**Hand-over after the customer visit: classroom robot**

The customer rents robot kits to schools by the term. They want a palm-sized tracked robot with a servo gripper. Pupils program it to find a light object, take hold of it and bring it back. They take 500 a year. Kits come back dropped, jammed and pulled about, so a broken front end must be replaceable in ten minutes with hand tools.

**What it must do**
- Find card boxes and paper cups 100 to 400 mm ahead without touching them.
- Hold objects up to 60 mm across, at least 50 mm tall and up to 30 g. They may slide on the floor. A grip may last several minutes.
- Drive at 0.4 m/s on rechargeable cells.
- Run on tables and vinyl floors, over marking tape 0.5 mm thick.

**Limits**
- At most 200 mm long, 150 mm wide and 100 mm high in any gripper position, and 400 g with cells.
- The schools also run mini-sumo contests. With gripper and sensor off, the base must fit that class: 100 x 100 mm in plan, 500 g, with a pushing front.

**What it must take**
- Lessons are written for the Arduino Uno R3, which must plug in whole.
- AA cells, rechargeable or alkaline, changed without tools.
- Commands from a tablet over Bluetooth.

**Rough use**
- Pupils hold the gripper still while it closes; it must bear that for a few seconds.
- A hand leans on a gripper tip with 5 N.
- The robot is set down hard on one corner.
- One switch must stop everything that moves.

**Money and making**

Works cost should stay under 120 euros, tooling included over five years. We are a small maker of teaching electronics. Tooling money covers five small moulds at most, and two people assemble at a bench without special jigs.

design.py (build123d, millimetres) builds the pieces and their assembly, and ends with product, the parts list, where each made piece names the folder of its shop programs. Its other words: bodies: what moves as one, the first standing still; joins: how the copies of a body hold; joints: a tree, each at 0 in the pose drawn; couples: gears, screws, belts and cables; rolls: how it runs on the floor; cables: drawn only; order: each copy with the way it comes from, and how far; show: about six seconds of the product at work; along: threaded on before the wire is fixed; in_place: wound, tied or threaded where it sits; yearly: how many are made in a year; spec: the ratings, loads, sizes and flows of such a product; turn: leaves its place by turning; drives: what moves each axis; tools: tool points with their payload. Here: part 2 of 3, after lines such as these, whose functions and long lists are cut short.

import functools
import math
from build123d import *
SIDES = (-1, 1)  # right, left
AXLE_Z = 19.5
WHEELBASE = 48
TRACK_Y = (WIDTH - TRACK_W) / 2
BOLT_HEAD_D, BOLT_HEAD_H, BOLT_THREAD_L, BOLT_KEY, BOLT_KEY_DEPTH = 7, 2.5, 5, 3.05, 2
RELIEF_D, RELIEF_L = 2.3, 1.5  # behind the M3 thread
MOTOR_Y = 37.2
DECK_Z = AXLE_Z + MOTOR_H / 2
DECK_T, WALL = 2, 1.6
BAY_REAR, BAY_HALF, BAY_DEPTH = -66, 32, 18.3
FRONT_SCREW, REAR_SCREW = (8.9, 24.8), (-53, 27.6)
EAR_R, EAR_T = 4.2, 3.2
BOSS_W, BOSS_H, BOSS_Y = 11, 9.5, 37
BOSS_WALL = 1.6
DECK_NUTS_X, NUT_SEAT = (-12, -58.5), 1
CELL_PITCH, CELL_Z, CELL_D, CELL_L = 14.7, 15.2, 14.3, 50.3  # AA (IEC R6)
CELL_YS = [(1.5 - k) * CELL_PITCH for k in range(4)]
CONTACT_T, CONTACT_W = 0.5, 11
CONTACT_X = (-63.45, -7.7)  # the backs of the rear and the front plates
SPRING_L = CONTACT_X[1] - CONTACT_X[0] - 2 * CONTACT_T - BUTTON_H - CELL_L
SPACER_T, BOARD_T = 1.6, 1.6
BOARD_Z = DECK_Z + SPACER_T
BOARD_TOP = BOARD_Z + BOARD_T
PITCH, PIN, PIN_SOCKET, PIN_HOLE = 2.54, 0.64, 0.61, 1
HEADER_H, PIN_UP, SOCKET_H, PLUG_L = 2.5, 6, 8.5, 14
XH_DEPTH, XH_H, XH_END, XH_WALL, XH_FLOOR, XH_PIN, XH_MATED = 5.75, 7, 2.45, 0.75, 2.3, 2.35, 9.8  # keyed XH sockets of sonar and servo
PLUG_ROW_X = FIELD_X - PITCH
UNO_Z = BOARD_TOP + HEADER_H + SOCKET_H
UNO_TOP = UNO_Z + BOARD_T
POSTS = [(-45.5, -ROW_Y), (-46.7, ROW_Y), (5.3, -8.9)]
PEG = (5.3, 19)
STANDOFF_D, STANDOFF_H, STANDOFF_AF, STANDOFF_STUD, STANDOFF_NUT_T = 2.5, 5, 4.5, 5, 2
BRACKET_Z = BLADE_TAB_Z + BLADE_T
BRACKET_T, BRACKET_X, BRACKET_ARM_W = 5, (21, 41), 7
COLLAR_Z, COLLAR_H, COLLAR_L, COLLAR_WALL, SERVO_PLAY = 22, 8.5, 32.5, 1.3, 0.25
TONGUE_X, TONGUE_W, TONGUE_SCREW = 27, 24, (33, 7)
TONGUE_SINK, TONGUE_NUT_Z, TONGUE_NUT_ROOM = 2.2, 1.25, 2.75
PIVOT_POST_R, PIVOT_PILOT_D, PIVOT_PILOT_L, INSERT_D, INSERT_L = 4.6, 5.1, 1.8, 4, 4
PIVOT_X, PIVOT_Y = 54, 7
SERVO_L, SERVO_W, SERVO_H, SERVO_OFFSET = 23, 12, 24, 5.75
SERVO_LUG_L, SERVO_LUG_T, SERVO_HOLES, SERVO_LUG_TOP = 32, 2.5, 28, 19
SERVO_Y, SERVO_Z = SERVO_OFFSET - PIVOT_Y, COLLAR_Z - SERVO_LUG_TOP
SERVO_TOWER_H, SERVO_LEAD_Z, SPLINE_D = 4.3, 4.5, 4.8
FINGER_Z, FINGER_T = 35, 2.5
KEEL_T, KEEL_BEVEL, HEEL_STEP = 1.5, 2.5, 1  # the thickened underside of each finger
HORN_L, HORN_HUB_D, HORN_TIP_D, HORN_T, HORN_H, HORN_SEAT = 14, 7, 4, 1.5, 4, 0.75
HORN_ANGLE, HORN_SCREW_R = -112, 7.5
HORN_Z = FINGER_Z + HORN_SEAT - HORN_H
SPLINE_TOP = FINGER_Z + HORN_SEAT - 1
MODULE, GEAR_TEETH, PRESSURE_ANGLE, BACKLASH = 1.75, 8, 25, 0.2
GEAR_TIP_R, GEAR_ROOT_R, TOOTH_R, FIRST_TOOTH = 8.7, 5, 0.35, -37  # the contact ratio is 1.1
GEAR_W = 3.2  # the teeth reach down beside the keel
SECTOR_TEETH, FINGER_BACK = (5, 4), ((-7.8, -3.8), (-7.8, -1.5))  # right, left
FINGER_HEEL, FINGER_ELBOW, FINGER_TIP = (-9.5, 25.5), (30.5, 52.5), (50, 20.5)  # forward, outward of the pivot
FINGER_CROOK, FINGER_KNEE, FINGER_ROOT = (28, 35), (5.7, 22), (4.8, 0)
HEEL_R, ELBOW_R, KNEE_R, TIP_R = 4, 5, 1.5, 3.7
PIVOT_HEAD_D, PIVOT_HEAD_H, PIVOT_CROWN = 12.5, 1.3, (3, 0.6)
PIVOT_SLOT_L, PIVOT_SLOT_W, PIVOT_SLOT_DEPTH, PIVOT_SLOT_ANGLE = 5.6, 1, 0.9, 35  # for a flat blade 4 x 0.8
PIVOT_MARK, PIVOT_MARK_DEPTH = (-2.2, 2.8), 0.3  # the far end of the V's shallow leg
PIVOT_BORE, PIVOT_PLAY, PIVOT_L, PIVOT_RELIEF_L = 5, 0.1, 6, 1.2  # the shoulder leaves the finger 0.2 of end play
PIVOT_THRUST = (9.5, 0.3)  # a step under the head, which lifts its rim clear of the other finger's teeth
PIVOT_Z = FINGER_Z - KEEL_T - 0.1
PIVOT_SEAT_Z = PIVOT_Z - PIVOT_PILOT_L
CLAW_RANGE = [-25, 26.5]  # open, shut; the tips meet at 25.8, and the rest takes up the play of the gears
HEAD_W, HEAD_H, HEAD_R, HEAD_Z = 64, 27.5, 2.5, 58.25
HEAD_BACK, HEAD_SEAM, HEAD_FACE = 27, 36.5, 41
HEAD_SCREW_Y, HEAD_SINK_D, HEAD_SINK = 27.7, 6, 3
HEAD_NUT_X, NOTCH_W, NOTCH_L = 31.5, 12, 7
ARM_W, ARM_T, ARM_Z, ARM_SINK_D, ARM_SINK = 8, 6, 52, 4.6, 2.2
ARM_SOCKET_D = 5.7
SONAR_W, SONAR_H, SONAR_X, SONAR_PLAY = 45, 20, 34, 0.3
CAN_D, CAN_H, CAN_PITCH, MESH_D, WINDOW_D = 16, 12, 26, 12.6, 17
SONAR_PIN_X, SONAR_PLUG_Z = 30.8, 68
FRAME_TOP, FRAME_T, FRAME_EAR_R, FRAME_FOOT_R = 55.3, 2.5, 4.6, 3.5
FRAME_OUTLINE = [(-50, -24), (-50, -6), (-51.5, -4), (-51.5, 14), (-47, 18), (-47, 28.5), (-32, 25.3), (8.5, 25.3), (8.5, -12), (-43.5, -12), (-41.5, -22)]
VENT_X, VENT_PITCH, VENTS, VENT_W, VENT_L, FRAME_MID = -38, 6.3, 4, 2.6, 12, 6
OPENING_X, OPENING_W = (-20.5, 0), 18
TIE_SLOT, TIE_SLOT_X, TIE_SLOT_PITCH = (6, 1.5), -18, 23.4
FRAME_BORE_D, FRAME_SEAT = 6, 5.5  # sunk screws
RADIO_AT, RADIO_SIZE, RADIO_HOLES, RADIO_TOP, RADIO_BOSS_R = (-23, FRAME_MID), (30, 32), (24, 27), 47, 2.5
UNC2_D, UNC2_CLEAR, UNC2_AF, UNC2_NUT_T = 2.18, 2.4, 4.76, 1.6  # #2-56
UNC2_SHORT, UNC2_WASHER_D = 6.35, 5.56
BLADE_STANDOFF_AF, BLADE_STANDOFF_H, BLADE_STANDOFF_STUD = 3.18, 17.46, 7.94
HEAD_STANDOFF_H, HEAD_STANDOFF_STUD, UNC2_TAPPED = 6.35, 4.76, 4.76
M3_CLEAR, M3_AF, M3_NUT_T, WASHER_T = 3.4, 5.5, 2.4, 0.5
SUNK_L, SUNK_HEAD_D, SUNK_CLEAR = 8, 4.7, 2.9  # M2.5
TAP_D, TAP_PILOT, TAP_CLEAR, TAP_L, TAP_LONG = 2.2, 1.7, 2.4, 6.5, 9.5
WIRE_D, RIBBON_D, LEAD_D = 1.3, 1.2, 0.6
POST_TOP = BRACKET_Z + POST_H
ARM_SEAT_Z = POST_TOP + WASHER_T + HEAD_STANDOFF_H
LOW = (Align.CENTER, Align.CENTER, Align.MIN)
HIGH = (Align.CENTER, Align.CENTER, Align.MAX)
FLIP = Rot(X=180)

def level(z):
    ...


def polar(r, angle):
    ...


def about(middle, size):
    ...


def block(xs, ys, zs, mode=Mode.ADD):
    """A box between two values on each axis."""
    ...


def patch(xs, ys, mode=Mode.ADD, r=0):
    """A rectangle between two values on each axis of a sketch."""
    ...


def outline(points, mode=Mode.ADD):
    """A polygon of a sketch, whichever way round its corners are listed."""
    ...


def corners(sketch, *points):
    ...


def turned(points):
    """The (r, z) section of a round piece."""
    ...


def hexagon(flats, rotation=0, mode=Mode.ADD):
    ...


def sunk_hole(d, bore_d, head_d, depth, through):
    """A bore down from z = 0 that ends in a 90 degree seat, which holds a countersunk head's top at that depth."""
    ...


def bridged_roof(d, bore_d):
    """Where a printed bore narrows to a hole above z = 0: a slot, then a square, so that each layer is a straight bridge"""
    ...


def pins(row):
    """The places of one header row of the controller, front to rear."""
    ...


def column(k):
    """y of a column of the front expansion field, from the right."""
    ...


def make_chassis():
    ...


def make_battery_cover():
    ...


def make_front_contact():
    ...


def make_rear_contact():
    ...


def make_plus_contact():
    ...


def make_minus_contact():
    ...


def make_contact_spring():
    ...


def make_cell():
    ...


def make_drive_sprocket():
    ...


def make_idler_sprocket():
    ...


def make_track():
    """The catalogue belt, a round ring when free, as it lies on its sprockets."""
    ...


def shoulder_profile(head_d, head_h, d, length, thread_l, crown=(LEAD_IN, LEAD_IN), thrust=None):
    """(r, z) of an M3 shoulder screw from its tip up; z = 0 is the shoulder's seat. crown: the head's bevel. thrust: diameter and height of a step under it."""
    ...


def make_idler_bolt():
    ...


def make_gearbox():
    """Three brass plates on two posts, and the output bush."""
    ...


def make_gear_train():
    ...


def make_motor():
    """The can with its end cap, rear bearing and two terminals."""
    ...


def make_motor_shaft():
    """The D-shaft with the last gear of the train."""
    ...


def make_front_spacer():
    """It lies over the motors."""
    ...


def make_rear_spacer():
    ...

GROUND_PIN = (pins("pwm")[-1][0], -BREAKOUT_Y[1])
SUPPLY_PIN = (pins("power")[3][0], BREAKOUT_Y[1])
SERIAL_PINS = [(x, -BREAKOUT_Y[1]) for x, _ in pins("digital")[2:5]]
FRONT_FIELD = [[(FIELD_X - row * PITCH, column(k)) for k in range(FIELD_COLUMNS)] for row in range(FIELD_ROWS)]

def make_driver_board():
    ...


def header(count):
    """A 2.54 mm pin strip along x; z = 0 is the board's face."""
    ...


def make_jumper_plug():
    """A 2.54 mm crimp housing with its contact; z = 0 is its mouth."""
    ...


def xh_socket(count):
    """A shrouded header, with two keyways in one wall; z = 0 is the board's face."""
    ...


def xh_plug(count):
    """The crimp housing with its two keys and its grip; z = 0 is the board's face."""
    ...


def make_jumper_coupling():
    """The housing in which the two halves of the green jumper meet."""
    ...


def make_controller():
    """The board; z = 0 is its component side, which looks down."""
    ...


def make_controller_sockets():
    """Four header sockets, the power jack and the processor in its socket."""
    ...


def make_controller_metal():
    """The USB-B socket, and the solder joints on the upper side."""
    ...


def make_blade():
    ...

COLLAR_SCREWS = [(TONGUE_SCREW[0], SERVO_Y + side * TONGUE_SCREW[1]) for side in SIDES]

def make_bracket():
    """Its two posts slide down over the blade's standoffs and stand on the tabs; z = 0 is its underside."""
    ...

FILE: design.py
def make_servo_collar():
    """The origin is the middle of the servo's window, on the face that its lugs bear on."""
    half = SERVO_W / 2 + SERVO_PLAY + COLLAR_WALL
    pivot = 2 * PIVOT_Y - SERVO_OFFSET
    bridge = SERVO_H - SERVO_LUG_TOP + SERVO_PLAY
    with BuildPart() as collar:
        with BuildSketch():
            RectangleRounded(2 * half, COLLAR_L, 0.8)
            patch((BRACKET_X[1] - PIVOT_X + 0.1, 0), about(0, TONGUE_W))
        extrude(amount=COLLAR_H)
        with BuildSketch():
            patch((TONGUE_X - PIVOT_X, -half), about(0, TONGUE_W), r=2)
        extrude(amount=BRACKET_Z - COLLAR_Z)
        with Locations(*[Pos(TONGUE_SCREW[0] - PIVOT_X, side * TONGUE_SCREW[1]) * FLIP for side in SIDES]):
            add(sunk_hole(SUNK_CLEAR, SUNK_HEAD_D + 0.5, SUNK_HEAD_D, TONGUE_SINK, COLLAR_H), mode=Mode.SUBTRACT)
        # window for the SG90 case; a bridge over its low end carries the left finger's post
        window = about(0, SERVO_W + 2 * SERVO_PLAY), about(0, SERVO_L + 2 * SERVO_PLAY)
        block(*window, (0, bridge), Mode.SUBTRACT)
        block(window[0], (window[1][0], pivot - PIVOT_POST_R - 0.1), (0, COLLAR_H), Mode.SUBTRACT)
        with Locations((0, pivot, COLLAR_H)):
            Cylinder(PIVOT_POST_R, PIVOT_Z - COLLAR_Z - COLLAR_H, align=LOW)
        # a pilot for the pivot screw's shoulder, over the hole for an M3 heat-set insert
        with Locations((0, pivot, PIVOT_Z - COLLAR_Z)):
            CounterBoreHole(INSERT_D / 2, PIVOT_PILOT_D / 2, PIVOT_PILOT_L)
            Cone(PIVOT_PILOT_D / 2, PIVOT_PILOT_D / 2 + 0.3, 0.3, align=HIGH, mode=Mode.SUBTRACT)
        with GridLocations(0, SERVO_HOLES, 1, 2):
            Cylinder(TAP_PILOT / 2, TAP_LONG - SERVO_LUG_T + 0.6, align=LOW, mode=Mode.SUBTRACT)
    return collar.part


def make_servo_case():
    """The origin lies on the output's axis, at the bottom; the case runs along +y."""
    top = SERVO_H + SERVO_TOWER_H
    with BuildPart() as case:
        with BuildSketch():
            with Locations((0, SERVO_OFFSET)):
                RectangleRounded(SERVO_W, SERVO_L, 0.8)
        extrude(amount=SERVO_H)
        fillet(case.edges().group_by(Axis.Z)[0], 0.5)
        with BuildSketch(level(SERVO_LUG_TOP)):
            with Locations((0, SERVO_OFFSET)):
                RectangleRounded(SERVO_W, SERVO_LUG_L, 0.8)
                with GridLocations(0, SERVO_HOLES, 1, 2):
                    Circle(TAP_CLEAR / 2, mode=Mode.SUBTRACT)
                with GridLocations(0, SERVO_LUG_L, 1, 2):
                    Rectangle(1.2, SERVO_LUG_L - SERVO_HOLES, mode=Mode.SUBTRACT)
        extrude(amount=-SERVO_LUG_T)
        with BuildSketch(level(SERVO_H)):
            Circle(SERVO_L / 2 - SERVO_OFFSET - 0.05)
            with Locations((0, 6.3)):
                Circle(2.6)
        extrude(amount=SERVO_TOWER_H)
        with Locations((0, 0, top)):
            Hole(SPLINE_D / 2 + 0.05, SERVO_TOWER_H)
        # the four case screws are sunk in the bottom
        with BuildSketch():
            with Locations((0, SERVO_OFFSET)):
                with GridLocations(SERVO_W - 3, SERVO_L - 3, 2, 2):
                    Circle(1.05)
                    Circle(0.85, mode=Mode.SUBTRACT)
                    Rectangle(1.1, 0.3)
                    Rectangle(0.3, 1.1)
        extrude(amount=0.4, mode=Mode.SUBTRACT)
        # seams of the three case parts
        for z in (5, SERVO_LUG_TOP - SERVO_LUG_T - 1.5):
            with BuildSketch(level(z)):
                with Locations((0, SERVO_OFFSET)):
                    Rectangle(SERVO_W, SERVO_L)
                    RectangleRounded(SERVO_W - 0.3, SERVO_L - 0.3, 0.65, mode=Mode.SUBTRACT)
            extrude(amount=0.25, mode=Mode.SUBTRACT)
    return case.part


def spline():
    """The SG90's 20-tooth output spline."""
    with BuildSketch() as section:
        outline([polar(SPLINE_D / 2 - 0.25 * (k % 2), k * 9) for k in range(40)])
    return section.sketch


def make_servo_output():
    tower = SERVO_H + SERVO_TOWER_H
    with BuildPart() as output:
        with Locations((0, 0, SERVO_H + 0.05)):
            Cylinder(SPLINE_D / 2, SERVO_TOWER_H, align=LOW)
        extrude(Pos(Z=tower) * spline(), amount=SPLINE_TOP - SERVO_Z - tower)
        with Locations((0, 0, SPLINE_TOP - SERVO_Z)):
            Hole(1, 6)
    return output.part


def horn_plan(play=0):
    with BuildSketch() as plan:
        Circle(HORN_HUB_D / 2 + play)
        with Locations((HORN_L, 0)):
            Circle(HORN_TIP_D / 2 + play)
        outline([(x, side * (w / 2 + play)) for x, w, side in ((0, 6, 1), (0, 6, -1), (HORN_L, HORN_TIP_D, -1), (HORN_L, HORN_TIP_D, 1))])
    return Rot(Z=HORN_ANGLE) * plan.sketch


def make_horn():
    with BuildPart() as horn:
        Cylinder(HORN_HUB_D / 2, HORN_H, align=LOW)
        extrude(Pos(Z=HORN_H - HORN_T) * horn_plan(), amount=HORN_T)
        extrude(spline(), amount=SPLINE_TOP - HORN_Z, mode=Mode.SUBTRACT)
        Hole(1.1)
        with Locations(polar(HORN_SCREW_R, HORN_ANGLE)):
            Hole(TAP_PILOT / 2)
        with Locations(*[polar(HORN_L - 2 * k, HORN_ANGLE) for k in range(3)]):
            Hole(0.5)
    return horn.part


def gear_tooth():
    """One involute tooth on +x."""
    pitch_r, alpha = MODULE * GEAR_TEETH / 2, math.radians(PRESSURE_ANGLE)
    base_r = pitch_r * math.cos(alpha)
    involute = lambda a: math.tan(a) - a
    half = lambda r: math.degrees((math.pi * MODULE - BACKLASH) / 4 / pitch_r + involute(alpha) - involute(math.acos(base_r / r)))
    radii = [base_r + (GEAR_TIP_R - base_r) * k / 5 for k in range(6)]
    with BuildSketch() as tooth:
        with BuildLine():
            for side in SIDES:
                Spline(*[polar(r, side * half(r)) for r in radii])
                Line((0, 0), polar(base_r, side * half(base_r)))
            ThreePointArc(polar(GEAR_TIP_R, half(GEAR_TIP_R)), (GEAR_TIP_R, 0), polar(GEAR_TIP_R, -half(GEAR_TIP_R)))
        make_face()
        fillet(tooth.vertices().group_by(Axis.X)[-1], TOOTH_R)
    return tooth.sketch


def arm_plan(side):
    """The hooked arm of a finger, from the pivot to its round tip."""
    def touch(point, way):
        """Where a line from a point touches the round tip."""
        dx, dy = point[0] - FINGER_TIP[0], point[1] - FINGER_TIP[1]
        x, y = polar(TIP_R, math.degrees(math.atan2(dy, dx) + way * math.acos(TIP_R / math.hypot(dx, dy))))
        return FINGER_TIP[0] + x, FINGER_TIP[1] + y

    place = lambda p: (p[0], side * p[1])
    back, nape = FINGER_BACK[side > 0], (FINGER_HEEL[0], 1)
    with BuildSketch() as plan:
        outline([place(p) for p in ((0, 0), back, nape, FINGER_HEEL, FINGER_ELBOW, touch(FINGER_ELBOW, -1), touch(FINGER_CROOK, 1), FINGER_CROOK, FINGER_KNEE, FINGER_ROOT)])
        fillet(corners(plan, place(FINGER_HEEL)), HEEL_R)
        fillet(corners(plan, place(FINGER_ELBOW)), ELBOW_R)
        fillet(corners(plan, place(FINGER_CROOK), place(FINGER_KNEE)), KNEE_R)
        with Locations(place(FINGER_TIP)):
            Circle(TIP_R)
    return plan.sketch


def finger(side):
    """The arm with its hub and toothed root; the left one's teeth stand half a pitch further."""
    step = 360 / GEAR_TEETH
    with BuildPart() as part:
        extrude(Pos(Z=-KEEL_T) * arm_plan(side), amount=KEEL_T + FINGER_T)
        underside = part.faces().sort_by(Axis.Z)[0]
        chamfer(underside.edges(), KEEL_BEVEL, KEEL_T, reference=underside)
        # the heel passes over the bracket as the claw opens
        with BuildSketch(level(-KEEL_T).rotated((0, 0, side * CLAW_RANGE[0]))):
            patch((-FINGER_HEEL[1], BRACKET_X[1] - PIVOT_X + 0.5), (0, side * FINGER_ELBOW[1]))
        extrude(amount=HEEL_STEP, mode=Mode.SUBTRACT)
        with Locations((0, 0, -KEEL_T)):
            Cylinder(GEAR_ROOT_R, KEEL_T + FINGER_T, align=LOW)
        with BuildSketch(level(FINGER_T)):
            for k in range(SECTOR_TEETH[side > 0]):
                add(gear_tooth(), rotation=-side * (FIRST_TOOTH + (k + (side > 0) / 2) * step))
        extrude(amount=-GEAR_W)
    return part.part


def make_right_finger():
    with BuildPart() as part:
        add(finger(-1))
        extrude(Pos(Z=HORN_SEAT) * horn_plan(0.15), amount=-HORN_SEAT - KEEL_T, mode=Mode.SUBTRACT)  # seat for the horn
        with Locations((0, 0), polar(HORN_SCREW_R, HORN_ANGLE)):
            Hole(TAP_CLEAR / 2)
    return part.part


def make_left_finger():
    with BuildPart() as part:
        add(finger(1))
        with Locations((0, 0, FINGER_T)):
            CounterSinkHole(PIVOT_BORE / 2, PIVOT_BORE / 2 + 0.3, counter_sink_angle=90)
    return part.part


PIVOT_PROFILE = shoulder_profile(PIVOT_HEAD_D, PIVOT_HEAD_H, PIVOT_BORE - PIVOT_PLAY, PIVOT_L, INSERT_L, PIVOT_CROWN, PIVOT_THRUST)
PIVOT_TOP = PIVOT_PROFILE[-1][1]
PIVOT_SLOT_END = polar((PIVOT_SLOT_L - PIVOT_SLOT_W) / 2, PIVOT_SLOT_ANGLE)


def make_pivot_screw():
    """Its shoulder is piloted in the collar's post and tightens on the brass insert, so that the print carries no preload."""
    with BuildPart() as screw:
        revolve(turned(PIVOT_PROFILE))
        with Locations((0, 0, -PIVOT_RELIEF_L)):
            Cylinder(1.5, PIVOT_RELIEF_L, align=LOW, mode=Mode.SUBTRACT)
            Cylinder(RELIEF_D / 2, PIVOT_RELIEF_L, align=LOW)
        # the V in the head: one leg is the driver's slot, straight across the axis
        for centre, depth in (((0, 0), PIVOT_SLOT_DEPTH), ((Vector(PIVOT_MARK) + PIVOT_SLOT_END) / 2, PIVOT_MARK_DEPTH)):
            with BuildSketch(level(PIVOT_TOP)):
                SlotCenterPoint(centre, PIVOT_SLOT_END, PIVOT_SLOT_W)
            extrude(amount=-depth, mode=Mode.SUBTRACT)
    return screw.part


# ---------------------------------------------------------------- head; x is across, y up, z forward from the seam

SONAR_FACE = SONAR_X - HEAD_SEAM
SONAR_PINS = [(k - 1.5) * PITCH for k in range(4)]
CRYSTAL_Y = -7


def make_head_back():
    back, nut = HEAD_BACK - HEAD_SEAM, HEAD_NUT_X - HEAD_SEAM
    arm_top, screw = ARM_Z + ARM_T - HEAD_Z, FRONT_SCREW[0] - HEAD_SEAM
    with BuildPart() as shell:
        with BuildSketch():
            RectangleRounded(HEAD_W, HEAD_H, HEAD_R)
        extrude(amount=back)
        chamfer(shell.edges().group_by(Axis.Z)[-1], 0.3)
        chamfer(shell.edges().group_by(Axis.Z)[0], 0.5)
        # seat for the sonar's board and room for its chips
        block(about(0, SONAR_W + 2 * SONAR_PLAY), about(0, SONAR_H + 2 * SONAR_PLAY), (SONAR_FACE - BOARD_T - 0.1, 0), Mode.SUBTRACT)
        block(about(0, SONAR_W - 5), about(0, SONAR_H + 2 * SONAR_PLAY), (back + 2, 0), Mode.SUBTRACT)
        block(about(0, NOTCH_W), (SONAR_H / 2 - 1, HEAD_H), (back, back + NOTCH_L), Mode.SUBTRACT)
        for side in SIDES:
            # T-slot for an M3 screw and its nut
            outside = side * HEAD_W
            block((side * (HEAD_SCREW_Y - 3.3), outside), about(0, M3_AF + 0.2), (nut - M3_NUT_T - 0.4, nut), Mode.SUBTRACT)
            block((side * HEAD_SCREW_Y, outside), about(0, 2.6), (nut, -1), Mode.SUBTRACT)
            block(about(side * HEAD_SCREW_Y, M3_CLEAR), about(0, M3_AF + 0.2), (back + 0.6, nut), Mode.SUBTRACT)
            with Locations((side * HEAD_SCREW_Y, 0, 0)):
                Hole(M3_CLEAR / 2, -nut)
            # arm back to the bracket's post; a socket pilots it on the standoff
            with BuildSketch(Plane((side * FRONT_SCREW[1], arm_top, 0), x_dir=(1, 0, 0), z_dir=(0, 1, 0))):
                patch(about(0, ARM_W), (-back - 0.5, -screw))
                with Locations((0, -screw)):
                    Circle(ARM_W / 2)
            extrude(amount=-ARM_T)
            with Locations(Plane((side * FRONT_SCREW[1], arm_top, screw), z_dir=(0, 1, 0))):
                CounterBoreHole(UNC2_CLEAR / 2 + 0.05, ARM_SINK_D / 2, ARM_SINK, ARM_T)
            with Locations(Plane((side * FRONT_SCREW[1], arm_top - ARM_T, screw), z_dir=(0, -1, 0))):
                Hole(ARM_SOCKET_D / 2, ARM_SEAT_Z - ARM_Z)
                Cone(ARM_SOCKET_D / 2, ARM_SOCKET_D / 2 + 0.3, 0.3, align=HIGH, mode=Mode.SUBTRACT)
    return shell.part


def make_head_front():
    face = HEAD_FACE - HEAD_SEAM
    with BuildPart() as shell:
        with BuildSketch():
            RectangleRounded(HEAD_W, HEAD_H, HEAD_R)
        extrude(amount=face)
        chamfer(shell.edges().group_by(Axis.Z)[0], 0.3)
        chamfer(shell.edges().group_by(Axis.Z)[-1], 0.6)
        # four spigots enter the back and hold the board's corners
        with GridLocations(SONAR_W - 3, SONAR_H - 3, 2, 2):
            Box(3.2, 3.2, -SONAR_FACE, align=HIGH)
        chamfer(shell.edges().group_by(Axis.Z)[0], 0.3)
        block(about(0, 12), about(CRYSTAL_Y, 5), (0, 1.5), Mode.SUBTRACT)  # clears the crystal
        with GridLocations(CAN_PITCH, 0, 2, 1):
            Hole(WINDOW_D / 2)
        with Locations(*[(side * HEAD_SCREW_Y, 0, face) for side in SIDES]):
            CounterBoreHole(M3_CLEAR / 2, HEAD_SINK_D / 2, HEAD_SINK)
        with Locations(*[Pos(side * HEAD_SCREW_Y, 0, face - HEAD_SINK) * FLIP for side in SIDES]):
            add(bridged_roof(M3_CLEAR, HEAD_SINK_D), mode=Mode.SUBTRACT)
    return shell.part


def make_sonar_board():
    """With its chips, crystal and angled pin strip; z = 0 is the face that carries the cans."""
    pin_z, mouth = SONAR_PIN_X - SONAR_X, SONAR_PLUG_Z - HEAD_Z
    with BuildPart() as board:
        Box(SONAR_W, SONAR_H, BOARD_T, align=HIGH)
        with Locations((0, 0, -BOARD_T)):
            with GridLocations(13, 0, 3, 1):
                Box(4, 9, 1.5, align=HIGH)
        with BuildSketch():
            with Locations((0, CRYSTAL_Y)):
                SlotOverall(10.5, 4)
        extrude(amount=3.5)
        block(about(0, 4 * PITCH), (mouth - HEADER_H, mouth), (pin_z - 1.25, -BOARD_T))
        for x in SONAR_PINS:
            block(about(x, PIN), (mouth, mouth + PIN_UP), about(pin_z, PIN))
    return board.part


def make_sonar_can():
    with BuildPart() as can:
        Cylinder(CAN_D / 2, CAN_H, align=LOW)
        fillet(can.edges().group_by(Axis.Z)[-1], 0.6)
        with Locations((0, 0, CAN_H)):
            Hole(MESH_D / 2, 4)
    return can.part


def make_sonar_mesh():
    """Woven wire over the dark cone of the transducer; z = 0 is the floor of the can's mouth."""
    with BuildPart() as mesh:
        Cylinder(MESH_D / 2, 3.4, align=LOW)
        with BuildSketch(level(3.4)):
            with Locations(*[(i * 1.1, k * 1.1) for i in range(-5, 6) for k in range(-5, 6) if math.hypot(i, k) < 5.2]):
                Rectangle(0.75, 0.75)
        extrude(amount=-1.5, mode=Mode.SUBTRACT)
    return mesh.part


# ---------------------------------------------------------------- top frame; z = 0 is its upper face

def make_top_frame():
    foot, peg = UNO_TOP + STANDOFF_H - FRAME_TOP, UNO_TOP - FRAME_TOP
    with BuildPart() as frame:
        with BuildSketch():
            outline(FRAME_OUTLINE)
            with Locations(*POSTS):
                Circle(FRAME_EAR_R)
            with Locations(FRONT_SCREW):  # clears the head's left arm
                Circle(ARM_W / 2 + 0.3, mode=Mode.SUBTRACT)
            with Locations((VENT_X, FRAME_MID)):
                with GridLocations(VENT_PITCH, 0, VENTS, 1):
                    Rectangle(VENT_W, VENT_L, mode=Mode.SUBTRACT)
            patch(OPENING_X, about(FRAME_MID, OPENING_W), Mode.SUBTRACT, 1)
            with Locations((TIE_SLOT_X, FRAME_MID)):
                with GridLocations(0, TIE_SLOT_PITCH, 1, 2):
                    Rectangle(*TIE_SLOT, mode=Mode.SUBTRACT)
        extrude(amount=-FRAME_T)
        # three posts for standoffs and a peg, on the Uno's hole pattern
        with Locations(*[(x, y, -FRAME_T) for x, y in POSTS]):
            Cone(FRAME_FOOT_R, FRAME_EAR_R - 0.3, -foot - FRAME_T, align=HIGH)
        with Locations(*POSTS):
            add(sunk_hole(SUNK_CLEAR, FRAME_BORE_D, SUNK_HEAD_D, FRAME_SEAT, -foot), mode=Mode.SUBTRACT)
        with Locations((*PEG, peg)):
            Cylinder(2.3, -peg - FRAME_T, align=LOW)
            Cone(1.1, 1.45, BOARD_T, align=HIGH)
        with Locations((*RADIO_AT, RADIO_TOP - FRAME_TOP)):
            with GridLocations(*RADIO_HOLES, 2, 2):
                Cylinder(RADIO_BOSS_R, FRAME_TOP - RADIO_TOP - FRAME_T, align=LOW)
                Cylinder(TAP_PILOT / 2, TAP_L, align=LOW, mode=Mode.SUBTRACT)
    return frame.part


def make_radio_board():
    with BuildPart() as board:
        with BuildSketch():
            RectangleRounded(*RADIO_SIZE, 2)
            with GridLocations(*RADIO_HOLES, 2, 2):
                Circle(TAP_CLEAR / 2, mode=Mode.SUBTRACT)
        extrude(amount=-BOARD_T)
        block((-14, 8), about(0, 13), (0, 0.8))
        block((-2, 6), about(0, 8), (0.8, 2))
    return board.part


# ---------------------------------------------------------------- standard parts

def screw(d, length, head_d, head_h, kind="pan", point=None):
    """z = 0 is the face that bears on the work; of a countersunk screw, its top."""
    r, tip = d / 2, point or (d * 0.38, d * 0.12)
    head = {"pan": [(r, 0), (head_d / 2, 0), (head_d / 2, head_h * 0.45), (head_d * 0.43, head_h * 0.78), (head_d * 0.3, head_h), (0, head_h)],
            "cheese": [(r, 0), (head_d / 2, 0), (head_d / 2, head_h - 0.2), (head_d / 2 - 0.2, head_h), (0, head_h)],
            "sunk": [(r, r - head_d / 2), (head_d / 2, 0), (0, 0)]}[kind]
    with BuildPart() as part:
        revolve(turned([(0, -length), (tip[0], -length), (r, -length + tip[1]), *head]))
        with BuildSketch(level(head[-1][1])):
            if kind == "cheese":
                Rectangle(head_d, 0.8)
            else:
                Rectangle(head_d * 0.52, d * 0.24)
                Rectangle(d * 0.24, head_d * 0.52)
        extrude(amount=-head_h * 0.55, mode=Mode.SUBTRACT)
    return part.part


def nut(d, flats, height):
    corner = flats / math.sqrt(3)
    with BuildPart() as part:
        with BuildSketch():
            hexagon(flats)
        extrude(amount=height)
        bevel = (corner - flats / 2) * 0.8
        revolve(turned([(d / 2, 0), (flats / 2 - 0.02, 0), (corner + 0.02, bevel), (corner + 0.02, height - bevel), (flats / 2 - 0.02, height), (d / 2, height)]), mode=Mode.INTERSECT)
    return part.part


def washer(bore, d):
    with BuildPart() as part:
        Cylinder(d / 2, WASHER_T, align=LOW)
        Hole(bore / 2)
    return part.part


def make_pivot_insert():
    with BuildPart() as insert:
        Cylinder(INSERT_D / 2, INSERT_L, align=HIGH)
        Hole(1.5)
    return insert.part


def standoff(d, flats, height, stud, tapped):
    """Male-female; z = 0 is the face that bears on the work."""
    with BuildPart() as part:
        with BuildSketch():
            hexagon(flats)
        extrude(amount=height)
        Cylinder(d / 2, stud, align=HIGH)
        with Locations((0, 0, height)):
            Hole(d / 2, tapped)
    return part.part


# ---------------------------------------------------------------- places

def axle(x, y):
    """A place on an axle, with z pointing outward."""
    return Location(Plane((x, y, AXLE_Z), x_dir=(-math.copysign(1, y), 0, 0), z_dir=(0, y, 0)))


def facing(x, y, z, way=1):
    """A place whose z points forward (or back), and whose y points up."""
    return Location(Plane((x, y, z), x_dir=(0, way, 0), z_dir=(way, 0, 0)))


def middle(points, z):
    return Pos(sum(p[0] for p in points) / len(points), sum(p[1] for p in points) / len(points), z)


PLUG_Z = BOARD_TOP + HEADER_H
PLUG_TOP = PLUG_Z + PLUG_L
CELL_ENDS = (CONTACT_X[0] + CONTACT_T, CONTACT_X[1] - CONTACT_T)
XH_TOP = BOARD_TOP + XH_MATED
SERVO_COLUMNS, SONAR_COLUMNS, LINK_COLUMNS = (4, 5, 6), (8, 9, 10, 11), (2, 13)  # of the front field's second row
SERVO_PINS, SONAR_SOCKET_PINS, LINK_HOLES = ([FRONT_FIELD[1][k] for k in columns] for columns in (SERVO_COLUMNS, SONAR_COLUMNS, LINK_COLUMNS))
SIDE_PLUGS = [SERIAL_PINS[0], SERIAL_PINS[2], GROUND_PIN, SUPPLY_PIN]
COUPLING_AT = (*LINK_HOLES[0], 49)

if __name__ == "__main__":
    chassis, cover, cell, spring = make_chassis(), make_battery_cover(), make_cell(), make_contact_spring()
    front_contact, rear_contact, plus_contact, minus_contact = make_front_contact(), make_rear_contact(), make_plus_contact(), make_minus_contact()
    gearbox, gear_train, motor, shaft = make_gearbox(), make_gear_train(), make_motor(), make_motor_shaft()
    drive_sprocket, idler_sprocket, track, idler_bolt = make_drive_sprocket(), make_idler_sprocket(), make_track(), make_idler_bolt()
    can, mesh = make_sonar_can(), make_sonar_mesh()
    single_pin, eight_pins, jumper_plug = header(1), header(8), make_jumper_plug()
    m3_nut, small_nut = nut(3, M3_AF, M3_NUT_T), nut(UNC2_D, UNC2_AF, UNC2_NUT_T)
    idler_washer, post_washer = washer(3.2, 7), washer(UNC2_CLEAR, UNC2_WASHER_D)
    frame_standoff = standoff(STANDOFF_D, STANDOFF_AF, STANDOFF_H, STANDOFF_STUD, STANDOFF_H - 0.5)
    blade_standoff = standoff(UNC2_D, BLADE_STANDOFF_AF, BLADE_STANDOFF_H, BLADE_STANDOFF_STUD, UNC2_SHORT)
    head_standoff = standoff(UNC2_D, UNC2_AF, HEAD_STANDOFF_H, HEAD_STANDOFF_STUD, UNC2_TAPPED)
    small_screw = screw(UNC2_D, UNC2_SHORT, 4.2, 1.6)
    radio_screw, servo_screw = (screw(TAP_D, length, 4.2, 1.8, point=(0.2, 1.76)) for length in (TAP_L, TAP_LONG))
    centre_screw, horn_screw = screw(2, 7, 3.6, 1), screw(TAP_D, 4.5, 4.2, 1.2)
    head_screw, sunk_screw = screw(3, 10, 5.5, 2, "cheese"), screw(STANDOFF_D, SUNK_L, SUNK_HEAD_D, 1.5, "sunk")
    brass_nut = nut(STANDOFF_D, STANDOFF_AF, STANDOFF_NUT_T)
    horn_screw_x, horn_screw_y = polar(HORN_SCREW_R, HORN_ANGLE)
    radio_holes = [(RADIO_AT[0] + i * RADIO_HOLES[0] / 2, RADIO_AT[1] + k * RADIO_HOLES[1] / 2) for i in SIDES for k in SIDES]
    assembly = Compound(children=[
        Pos(Z=DECK_Z) * chassis,  # Chassis-1
        Pos(Z=DECK_Z - BAY_DEPTH) * cover,  # Battery cover-1
        *[facing(CONTACT_X[1], side * CELL_PITCH, CELL_Z, -1) * front_contact for side in SIDES],  # Front contact
        facing(CONTACT_X[0], 0, CELL_Z) * rear_contact,  # Rear contact-1
        facing(CONTACT_X[0], CELL_YS[0], CELL_Z) * plus_contact,  # Plus contact-1
        facing(CONTACT_X[0], CELL_YS[3], CELL_Z) * minus_contact,  # Minus contact-1
        *[facing(CELL_ENDS[1 - k % 2], y, CELL_Z, 2 * (k % 2) - 1) * spring for k, y in enumerate(CELL_YS)],  # Contact spring
        *[facing(CELL_ENDS[1 - k % 2], y, CELL_Z, 2 * (k % 2) - 1) * Pos(Z=SPRING_L) * cell for k, y in enumerate(CELL_YS)],  # Cell
        *[axle(0, side * MOTOR_Y) * gearbox for side in SIDES],  # Gearbox
        *[axle(0, side * MOTOR_Y) * gear_train for side in SIDES],  # Gear train
        *[axle(0, side * MOTOR_Y) * motor for side in SIDES],  # Motor
        *[axle(0, side * MOTOR_Y) * shaft for side in SIDES],  # Motor shaft
        *[axle(0, side * TRACK_Y) * Rot(Z=90) * drive_sprocket for side in SIDES],  # Drive sprocket
        *[axle(-WHEELBASE, side * TRACK_Y) * idler_sprocket for side in SIDES],  # Idler sprocket
        *[axle(-WHEELBASE, side * (BOSS_Y + WASHER_T)) * idler_bolt for side in SIDES],  # Idler bolt
        *[axle(-WHEELBASE, side * BOSS_Y) * idler_washer for side in SIDES],  # Idler washer
        *[axle(-WHEELBASE, side * (BOSS_Y - BOSS_WALL - M3_NUT_T)) * Rot(Z=30) * m3_nut for side in SIDES],  # Idler nut
        *[axle(-WHEELBASE / 2, side * TRACK_Y) * track for side in SIDES],  # Track
        Pos(Z=DECK_Z) * make_front_spacer(),  # Front spacer-1
        Pos(Z=DECK_Z) * make_rear_spacer(),  # Rear spacer-1
        Pos(Z=BOARD_Z) * make_driver_board(),  # Driver board-1
        *[Pos(REAR_SCREW[0], side * REAR_SCREW[1], BOARD_TOP) * small_screw for side in SIDES],  # Rear screw
        *[Pos(REAR_SCREW[0], side * REAR_SCREW[1], DECK_Z - DECK_T + NUT_SEAT - UNC2_NUT_T) * small_nut for side in SIDES],  # Small nut
        middle(pins("analog"), BOARD_TOP) * header(6),  # Analog header-1
        *[middle(pins(row), BOARD_TOP) * eight_pins for row in ("digital", "power")],  # Eight-pin header
        middle(pins("pwm"), BOARD_TOP) * header(10),  # Ten-pin header-1
        middle(SERVO_PINS, BOARD_TOP) * xh_socket(3),  # Servo socket-1
        middle(SONAR_SOCKET_PINS, BOARD_TOP) * xh_socket(4),  # Sonar socket-1
        middle(SERIAL_PINS, BOARD_TOP) * header(3),  # Serial header-1
        *[Pos(x, y, BOARD_TOP) * single_pin for x, y in (GROUND_PIN, SUPPLY_PIN)],  # Supply pin
        Pos(Z=UNO_Z) * make_controller(),  # Controller-1
        Pos(Z=UNO_Z) * make_controller_sockets(),  # Controller sockets-1
        Pos(Z=UNO_Z) * make_controller_metal(),  # Controller USB-1
        *[Pos(x, y, UNO_TOP) * frame_standoff for x, y in POSTS],  # Standoff
        *[Pos(x, y, UNO_Z - STANDOFF_NUT_T) * Rot(Z=30) * brass_nut for x, y in POSTS],  # Standoff nut
        Pos(Z=FRAME_TOP) * make_top_frame(),  # Top frame-1
        *[Pos(x, y, FRAME_TOP - FRAME_SEAT) * sunk_screw for x, y in POSTS],  # Frame screw
        Pos(*RADIO_AT, RADIO_TOP) * make_radio_board(),  # Radio module-1
        *[Pos(x, y, RADIO_TOP - BOARD_T) * FLIP * radio_screw for x, y in radio_holes],  # Radio screw
        Pos() * make_blade(),  # Blade-1
        *[Pos(FRONT_SCREW[0], side * FRONT_SCREW[1], BRACKET_Z) * blade_standoff for side in SIDES],  # Blade standoff
        *[Pos(FRONT_SCREW[0], side * FRONT_SCREW[1], DECK_Z - EAR_T) * small_nut for side in SIDES],  # Small nut
        Pos(Z=BRACKET_Z) * make_bracket(),  # Bracket-1
        Pos(PIVOT_X, SERVO_Y, COLLAR_Z) * make_servo_collar(),  # Servo collar-1
        *[Pos(x, y, COLLAR_Z + TONGUE_SINK) * FLIP * sunk_screw for x, y in COLLAR_SCREWS],  # Collar screw
        *[Pos(x, y, BRACKET_Z + TONGUE_NUT_Z) * brass_nut for x, y in COLLAR_SCREWS],  # Collar nut
        Pos(PIVOT_X, -PIVOT_Y, SERVO_Z) * make_servo_case(),  # Servo case-1
        Pos(PIVOT_X, -PIVOT_Y, SERVO_Z) * make_servo_output(),  # Servo output-1
        *[Pos(PIVOT_X, SERVO_Y + side * SERVO_HOLES / 2, COLLAR_Z - SERVO_LUG_T) * FLIP * servo_screw for side in SIDES],  # Servo screw
        Pos(PIVOT_X, -PIVOT_Y, HORN_Z) * make_horn(),  # Horn-1
        Pos(PIVOT_X, -PIVOT_Y, FINGER_Z) * make_right_finger(),  # Right finger-1
        Pos(PIVOT_X, -PIVOT_Y, FINGER_Z + FINGER_T) * centre_screw,  # Centre screw-1

        Pos(PIVOT_X + horn_screw_x, -PIVOT_Y + horn_screw_y, FINGER_Z + FINGER_T) * horn_screw,  # Horn screw-1
        Pos(PIVOT_X, PIVOT_Y, FINGER_Z) * make_left_finger(),  # Left finger-1
        Pos(PIVOT_X, PIVOT_Y, PIVOT_SEAT_Z) * make_pivot_screw(),  # Pivot screw-1
        Pos(PIVOT_X, PIVOT_Y, PIVOT_SEAT_Z) * make_pivot_insert(),  # Pivot insert-1
        *[Pos(FRONT_SCREW[0], side * FRONT_SCREW[1], POST_TOP) * post_washer for side in SIDES],  # Post washer
        *[Pos(FRONT_SCREW[0], side * FRONT_SCREW[1], POST_TOP + WASHER_T) * head_standoff for side in SIDES],  # Head standoff
        facing(HEAD_SEAM, 0, HEAD_Z) * make_head_back(),  # Head back-1
        facing(HEAD_SEAM, 0, HEAD_Z) * make_head_front(),  # Head front-1
        facing(SONAR_X, 0, HEAD_Z) * make_sonar_board(),  # Sonar board-1
        *[facing(SONAR_X, side * CAN_PITCH / 2, HEAD_Z) * can for side in SIDES],  # Sonar can
        *[facing(SONAR_X + CAN_H - 4, side * CAN_PITCH / 2, HEAD_Z) * Rot(Z=25) * mesh for side in SIDES],  # Sonar mesh
        *[facing(HEAD_FACE - HEAD_SINK, side * HEAD_SCREW_Y, HEAD_Z) * head_screw for side in SIDES],  # Head screw
        *[facing(HEAD_NUT_X - M3_NUT_T, side * HEAD_SCREW_Y, HEAD_Z) * m3_nut for side in SIDES],  # Head nut
        *[Pos(FRONT_SCREW[0], side * FRONT_SCREW[1], ARM_Z + ARM_T - ARM_SINK) * small_screw for side in SIDES],  # Front screw
        *[Pos(SONAR_PIN_X, y, SONAR_PLUG_Z) * Rot(Z=-90) * jumper_plug for y in SONAR_PINS],  # Jumper plug
        *[Pos(x, y, PLUG_Z) * jumper_plug for x, y in SIDE_PLUGS],  # Jumper plug
        middle(SERVO_PINS, BOARD_TOP) * xh_plug(3),  # Servo plug-1
        middle(SONAR_SOCKET_PINS, BOARD_TOP) * xh_plug(4),  # Sonar plug-1
        Pos(*COUPLING_AT) * make_jumper_coupling(),  # Jumper coupling-1
    ])


# ---------------------------------------------------------------- product

def made(folder, material, finish, **more):
    return {"folder": folder, "material": material, "finish": finish, **more}


def bought(name, finish, material, grams, **more):
    return {"bought": name, "finish": finish, "material": material, "grams": grams, **more}


def thread(male, d, pitch, start, end):
    return [{"male": male, "d": d, "pitch": pitch, "from": [0, 0, start], "to": [0, 0, end]}]


def copies(name, *numbers):
    return [f"{name}-{n}" for n in numbers]


def put(names, way, travel, **more):
    return {"put": [names] if isinstance(names, str) else names, "from": way, "travel": travel, **more}


def wire(d, colour, *points):
    """A cable on the base through (place, direction) pairs."""
    return {"d": d, "finish": colour, "through": [["base", list(at), list(way)] for at, way in points]}


def sonar_wire(pin, colour, *arch):
    """From a plug on the head, over its arch, to the sonar's plug on the front row."""
    return wire(WIRE_D, f"{colour} plastic", ((SONAR_PIN_X, SONAR_PINS[pin], SONAR_PLUG_Z + PLUG_L), (-0.55, 0, 0.85)), *arch, ((*SONAR_SOCKET_PINS[pin], XH_TOP), DOWN))


def servo_core(k, colour):
    """One core of the flat lead: out to the right, under the head, and over the blade's edge."""
    y = column(SERVO_COLUMNS[1])
    way = [((PIVOT_X, SERVO_Y - SERVO_L / 2, SERVO_Z + SERVO_LEAD_Z), (0, -1, 0), 0), ((46.5, -24.5, 9), (-0.65, -0.7, 0.2), -30), ((40, -32.5, 19), (-0.25, -0.35, 0.9), 25),
           ((37.5, -35.5, 32), (0, 0.1, 1), 35), ((37.5, -28.5, 40), (-0.1, 1, 0), 10), ((35, -15, 39.5), (-0.3, 1, 0), 15), ((26, y, 39.5), BACK, 90),
           ((20, y, 43), (-0.4, 0, 0.9), 90), ((15.2, y, 46.5), BACK, 90), ((PLUG_ROW_X, y, 42), DOWN, 90)]  # place, direction, and the angle of the lead's width
    points = [(Vector(at) + Vector(polar((k - 1) * RIBBON_D, angle)), to) for at, to, angle in way]
    return wire(RIBBON_D, f"{colour} plastic", *points, ((*SERVO_PINS[k], XH_TOP), DOWN))


UP, DOWN, AHEAD, BACK = [0, 0, 1], [0, 0, -1], [1, 0, 0], [-1, 0, 0]
WHITE, BLACK = "#f0eef2 plastic", "#17171a plastic"
GEARMOTOR = "micro metal gear motor 75:1 HP, 6 V 1.6 A stall, 400 rpm"
SERVO = "micro servo SG90 4.8-6 V 0.75 A, 0.176 N m"
UNO = "Arduino Uno R3 controller board 7-12 V"
SONAR = "ultrasonic sensor module HC-SR04 5 V 15 mA"

product = {
    "name": "Tracked robot with servo gripper",
    "yearly": 500,
    "pieces": {
        "Chassis": made("chassis", "ABS", BLACK),
        "Battery cover": made("battery_cover", "ABS", BLACK),
        "Front contact": made("front_contact", "steel DC01", "nickel"),
        "Rear contact": made("rear_contact", "steel DC01", "nickel"),
        "Plus contact": made("plus_contact", "steel DC01", "nickel"),
        "Minus contact": made("minus_contact", "steel DC01", "nickel"),
        "Contact spring": made("contact_spring", "spring steel", "nickel"),
        "Drive sprocket": made("drive_sprocket", "ABS", WHITE),
        "Idler sprocket": made("idler_sprocket", "ABS", WHITE),
        "Idler bolt": made("idler_bolt", "free-cutting steel 11SMnPb30", "zinc steel", threads=thread(True, 3, 0.5, -RELIEF_L, -BOLT_THREAD_L)),
        "Front spacer": made("front_spacer", "acrylic", BLACK),
        "Rear spacer": made("rear_spacer", "acrylic", BLACK),
        "Driver board": made("driver_board", "FR4", BLACK),
        "Blade": made("blade", "stainless steel 304", "stainless steel"),
        "Bracket": made("bracket", "PLA", WHITE),
        "Servo collar": made("servo_collar", "PLA", WHITE),
        "Right finger": made("right_finger", "PLA", WHITE),
        "Left finger": made("left_finger", "PLA", WHITE),
        "Pivot screw": made("pivot_screw", "free-cutting steel 11SMnPb30", "zinc steel", threads=thread(True, 3, 0.5, -PIVOT_RELIEF_L, -INSERT_L)),
        "Head back": made("head_back", "PLA", WHITE),
        "Head front": made("head_front", "PLA", WHITE),
        "Top frame": made("top_frame", "PLA", WHITE),
        "Track": bought("toothed silicone track belt, 22 teeth, 14.6 wide, for 35 mm sprockets 48 apart", "black rubber", "silicone", 9.6),
        "Cell": {"bought": "CELL AA", "grams": 27},
        "Gearbox": bought(GEARMOTOR, "brass", "brass", 2.5),
        "Gear train": bought(GEARMOTOR, "blackened steel", "steel", 0.7),
        "Motor": bought(GEARMOTOR, "steel", "steel", 6),
        "Motor shaft": bought(GEARMOTOR, "steel", "steel", 0.8),
        "Servo case": bought(SERVO, "#1a1f8c plastic", "PC", 8.5),
        "Servo output": bought(SERVO, WHITE, "acetal (POM)", 0.3, threads=thread(False, 2, 0.4, SPLINE_TOP - SERVO_Z, SPLINE_TOP - SERVO_Z - 6)),
        "Horn": bought("SG90 single-arm horn", WHITE, "PA6", 0.2),
        "Controller": bought(UNO, "#14507f plastic", "FR4", 12),
        "Controller sockets": bought(UNO, BLACK, "PBT-GF30", 9),
        "Controller USB": bought(UNO, "nickel", "steel", 4),
        "Sonar board": bought(SONAR, "#1c4f9c plastic", "FR4", 4.5),
        "Sonar can": bought(SONAR, "aluminium", "aluminium", 1.8),
        "Sonar mesh": bought(SONAR, "#8c8463 paint", "steel", 0.3),
        "Radio module": bought("Bluetooth serial module 5 V 40 mA", "#10301f plastic", "FR4", 4),
        "Analog header": bought("pin header 1x6, 2.54 mm", BLACK, "PBT-GF30", 0.35),
        "Eight-pin header": bought("pin header 1x8, 2.54 mm", BLACK, "PBT-GF30", 0.45),
        "Ten-pin header": bought("pin header 1x10, 2.54 mm", BLACK, "PBT-GF30", 0.55),
        "Serial header": bought("pin header 1x3, 2.54 mm", BLACK, "PBT-GF30", 0.17),
        "Supply pin": bought("pin header 1x1, 2.54 mm", BLACK, "PBT-GF30", 0.06),
        "Jumper plug": bought("crimp socket plug 1x1, 2.54 mm, 3 A", BLACK, "PA6", 0.15),
        "Servo socket": bought("keyed XH header 1x3, 2.54 mm, 3 A", BLACK, "PA6", 0.3),
        "Sonar socket": bought("keyed XH header 1x4, 2.54 mm, 3 A", BLACK, "PA6", 0.4),
        "Servo plug": bought("keyed XH crimp plug 1x3, 2.54 mm, 3 A", BLACK, "PA6", 0.25),
        "Sonar plug": bought("keyed XH crimp plug 1x4, 2.54 mm, 3 A", BLACK, "PA6", 0.3),
        "Jumper coupling": bought("in-line crimp plug 1x1, 2.54 mm, 3 A", BLACK, "PA6", 0.15),
        "Idler washer": {"bought": "ISO7089 M3"},
        **{name: {"bought": "ISO4032 M3"} for name in ("Idler nut", "Head nut")},
        "Pivot insert": {"bought": "INSERT M3x4"},
        "Radio screw": {"bought": "TAPPING 2.2x6.5"},
        "Servo screw": {"bought": "TAPPING 2.2x9.5"},
        "Centre screw": bought("low head horn screw M2x7", "blackened steel", "steel", 0.2, threads=thread(True, 2, 0.4, 0, -7)),
        "Horn screw": bought("low head tapping screw 2.2x4.5", "zinc steel", "steel", 0.2, threads=thread(True, TAP_D, -0.8, 0, -4.5)),
        **{name: bought("pan head screw #2-56 x 1/4", "zinc steel", "steel", 0.3, threads=thread(True, UNC2_D, 0.45, 0, -UNC2_SHORT)) for name in ("Rear screw", "Front screw")},
        # The blade's standoffs clamp its tabs, and are the pilots and steel sleeves of the bracket's posts; the head's standoffs clamp those.
        "Blade standoff": bought("hexagon standoff #2-56 x 11/16, 1/8 across flats, male-female, with nylon patch", "stainless steel", "steel", 1.2,
                                 threads=thread(True, UNC2_D, 0.45, 0, -BLADE_STANDOFF_STUD) + thread(False, UNC2_D, 0.45, BLADE_STANDOFF_H, BLADE_STANDOFF_H - UNC2_SHORT)),
        "Head standoff": bought("hexagon standoff #2-56 x 1/4, 3/16 across flats, male-female, with nylon patch", "stainless steel", "steel", 1,
                                threads=thread(True, UNC2_D, 0.45, 0, -HEAD_STANDOFF_STUD) + thread(False, UNC2_D, 0.45, HEAD_STANDOFF_H, HEAD_STANDOFF_H - UNC2_TAPPED)),
        "Post washer": bought("flat washer #2, 7/32 x 0.02", "stainless steel", "steel", 0.1),
        "Small nut": bought("hexagon nut #2-56", "zinc steel", "steel", 0.2, threads=thread(False, UNC2_D, 0.45, 0, UNC2_NUT_T)),
        "Head screw": bought("slotted cheese head screw DIN 84 M3x10", "zinc steel", "steel", 0.8, threads=thread(True, 3, 0.5, 0, -10)),
        **{name: bought("countersunk screw DIN 965 M2.5x8", "zinc steel", "steel", 0.3, threads=thread(True, STANDOFF_D, 0.45, -1.1, -SUNK_L)) for name in ("Frame screw", "Collar screw")},
        "Standoff": bought("hexagon standoff M2.5x5, male-female", "brass", "brass", 0.7,
                           threads=thread(True, STANDOFF_D, 0.45, 0, -STANDOFF_STUD) + thread(False, STANDOFF_D, 0.45, STANDOFF_H, 0.5)),
        **{name: bought("small hexagon nut M2.5, 4.5 across flats", "brass", "brass", 0.2, threads=thread(False, STANDOFF_D, 0.45, 0, STANDOFF_NUT_T))
           for name in ("Standoff nut", "Collar nut")},
    },
    "bodies": {
        "base": ["Chassis-1"],
        "right drive": ["Motor shaft-1", "Drive sprocket-1"],
        "left drive": ["Motor shaft-2", "Drive sprocket-2"],
        "right idler": ["Idler sprocket-1"],
        "left idler": ["Idler sprocket-2"],
        "right finger": ["Servo output-1", "Horn-1", "Right finger-1", "Centre screw-1", "Horn screw-1"],
        "left finger": ["Left finger-1"],
    },
    "joins": [
        *[[name, "Chassis-1", "press"] for name in ("Front contact-1", "Front contact-2", "Rear contact-1", "Plus contact-1", "Minus contact-1")],
        *[[f"Contact spring-{k + 1}", plate, "solder"] for k, plate in enumerate(("Front contact-2", "Rear contact-1", "Front contact-1", "Minus contact-1"))],
        *[[name, "Driver board-1", "solder"] for name in ("Plus contact-1", "Minus contact-1", "Analog header-1", "Eight-pin header-1", "Eight-pin header-2",
                                                          "Ten-pin header-1", "Servo socket-1", "Sonar socket-1", "Serial header-1", "Supply pin-1", "Supply pin-2")],
        *[["Controller sockets-1", name, "press"] for name in ("Analog header-1", "Eight-pin header-1", "Eight-pin header-2", "Ten-pin header-1")],
        *[[f"Jumper plug-{k + 1}", name, "press"] for k, name in enumerate(["Sonar board-1"] * 4 + ["Serial header-1"] * 2 + copies("Supply pin", 1, 2))],
        *[[f"{name} plug-1", f"{name} socket-1", "press"] for name in ("Servo", "Sonar")],
        *[[f"Drive sprocket-{n}", f"Motor shaft-{n}", "press"] for n in (1, 2)],
        *[[name, "Chassis-1", "press"] for name in copies("Small nut", 1, 2, 3, 4)],
        ["Pivot insert-1", "Servo collar-1", "press"],  # heat-set
        *[[name, "Controller-1", "solder"] for name in ("Controller sockets-1", "Controller USB-1")],
        ["Battery cover-1", "Chassis-1", "snap"],
    ],
    "joints": [
        *[{"name": f"{name} {kind}", "type": "hinge", "on": "base", "moves": f"{name} {kind}", "at": [x, side * TRACK_Y, AXLE_Z], "axis": [0, 1, 0]}
          for kind, x in (("drive", 0), ("idler", -WHEELBASE)) for name, side in zip(("right", "left"), SIDES)],
        {"name": "claw", "type": "hinge", "on": "base", "moves": "right finger", "at": [PIVOT_X, -PIVOT_Y, FINGER_Z], "axis": UP, "range": CLAW_RANGE},
        {"name": "left finger", "type": "hinge", "on": "base", "moves": "left finger", "at": [PIVOT_X, PIVOT_Y, FINGER_Z], "axis": UP, "range": [-CLAW_RANGE[1], -CLAW_RANGE[0]]},
    ],
    "couples": [
        *[{"follows": f"{name} idler", "drive": f"{name} drive", "between": [f"Idler sprocket-{n}", f"Drive sprocket-{n}"], "belt": f"Track-{n}"} for n, name in ((1, "right"), (2, "left"))],
        {"follows": "left finger", "drive": "claw", "ratio": -1, "between": ["Left finger-1", "Right finger-1"]},
    ],
    "drives": [  # peak is the stall torque; a gearmotor runs at a quarter of it, the servo at a third
        *[{"joint": f"{name} drive", "by": [f"Gearbox-{n}", f"Motor shaft-{n}"], "rated": 0.04, "peak": 0.155, "speed": 2400} for n, name in ((1, "right"), (2, "left"))],
        {"joint": "claw", "by": ["Servo case-1", "Servo output-1"], "rated": 0.06, "peak": 0.176, "speed": 600},
    ],
    # The claw has no lift: what it grips stays on the floor and is dragged.
    "tools": [{"on": "Right finger-1", "at": [PIVOT_X + FINGER_TIP[0], -PIVOT_Y - FINGER_TIP[1], FINGER_Z], "payload_kg": 0.03}],
    "rolls": {"along": AHEAD, "wheels": [["right drive", "Drive sprocket-1"], ["left drive", "Drive sprocket-2"]]},
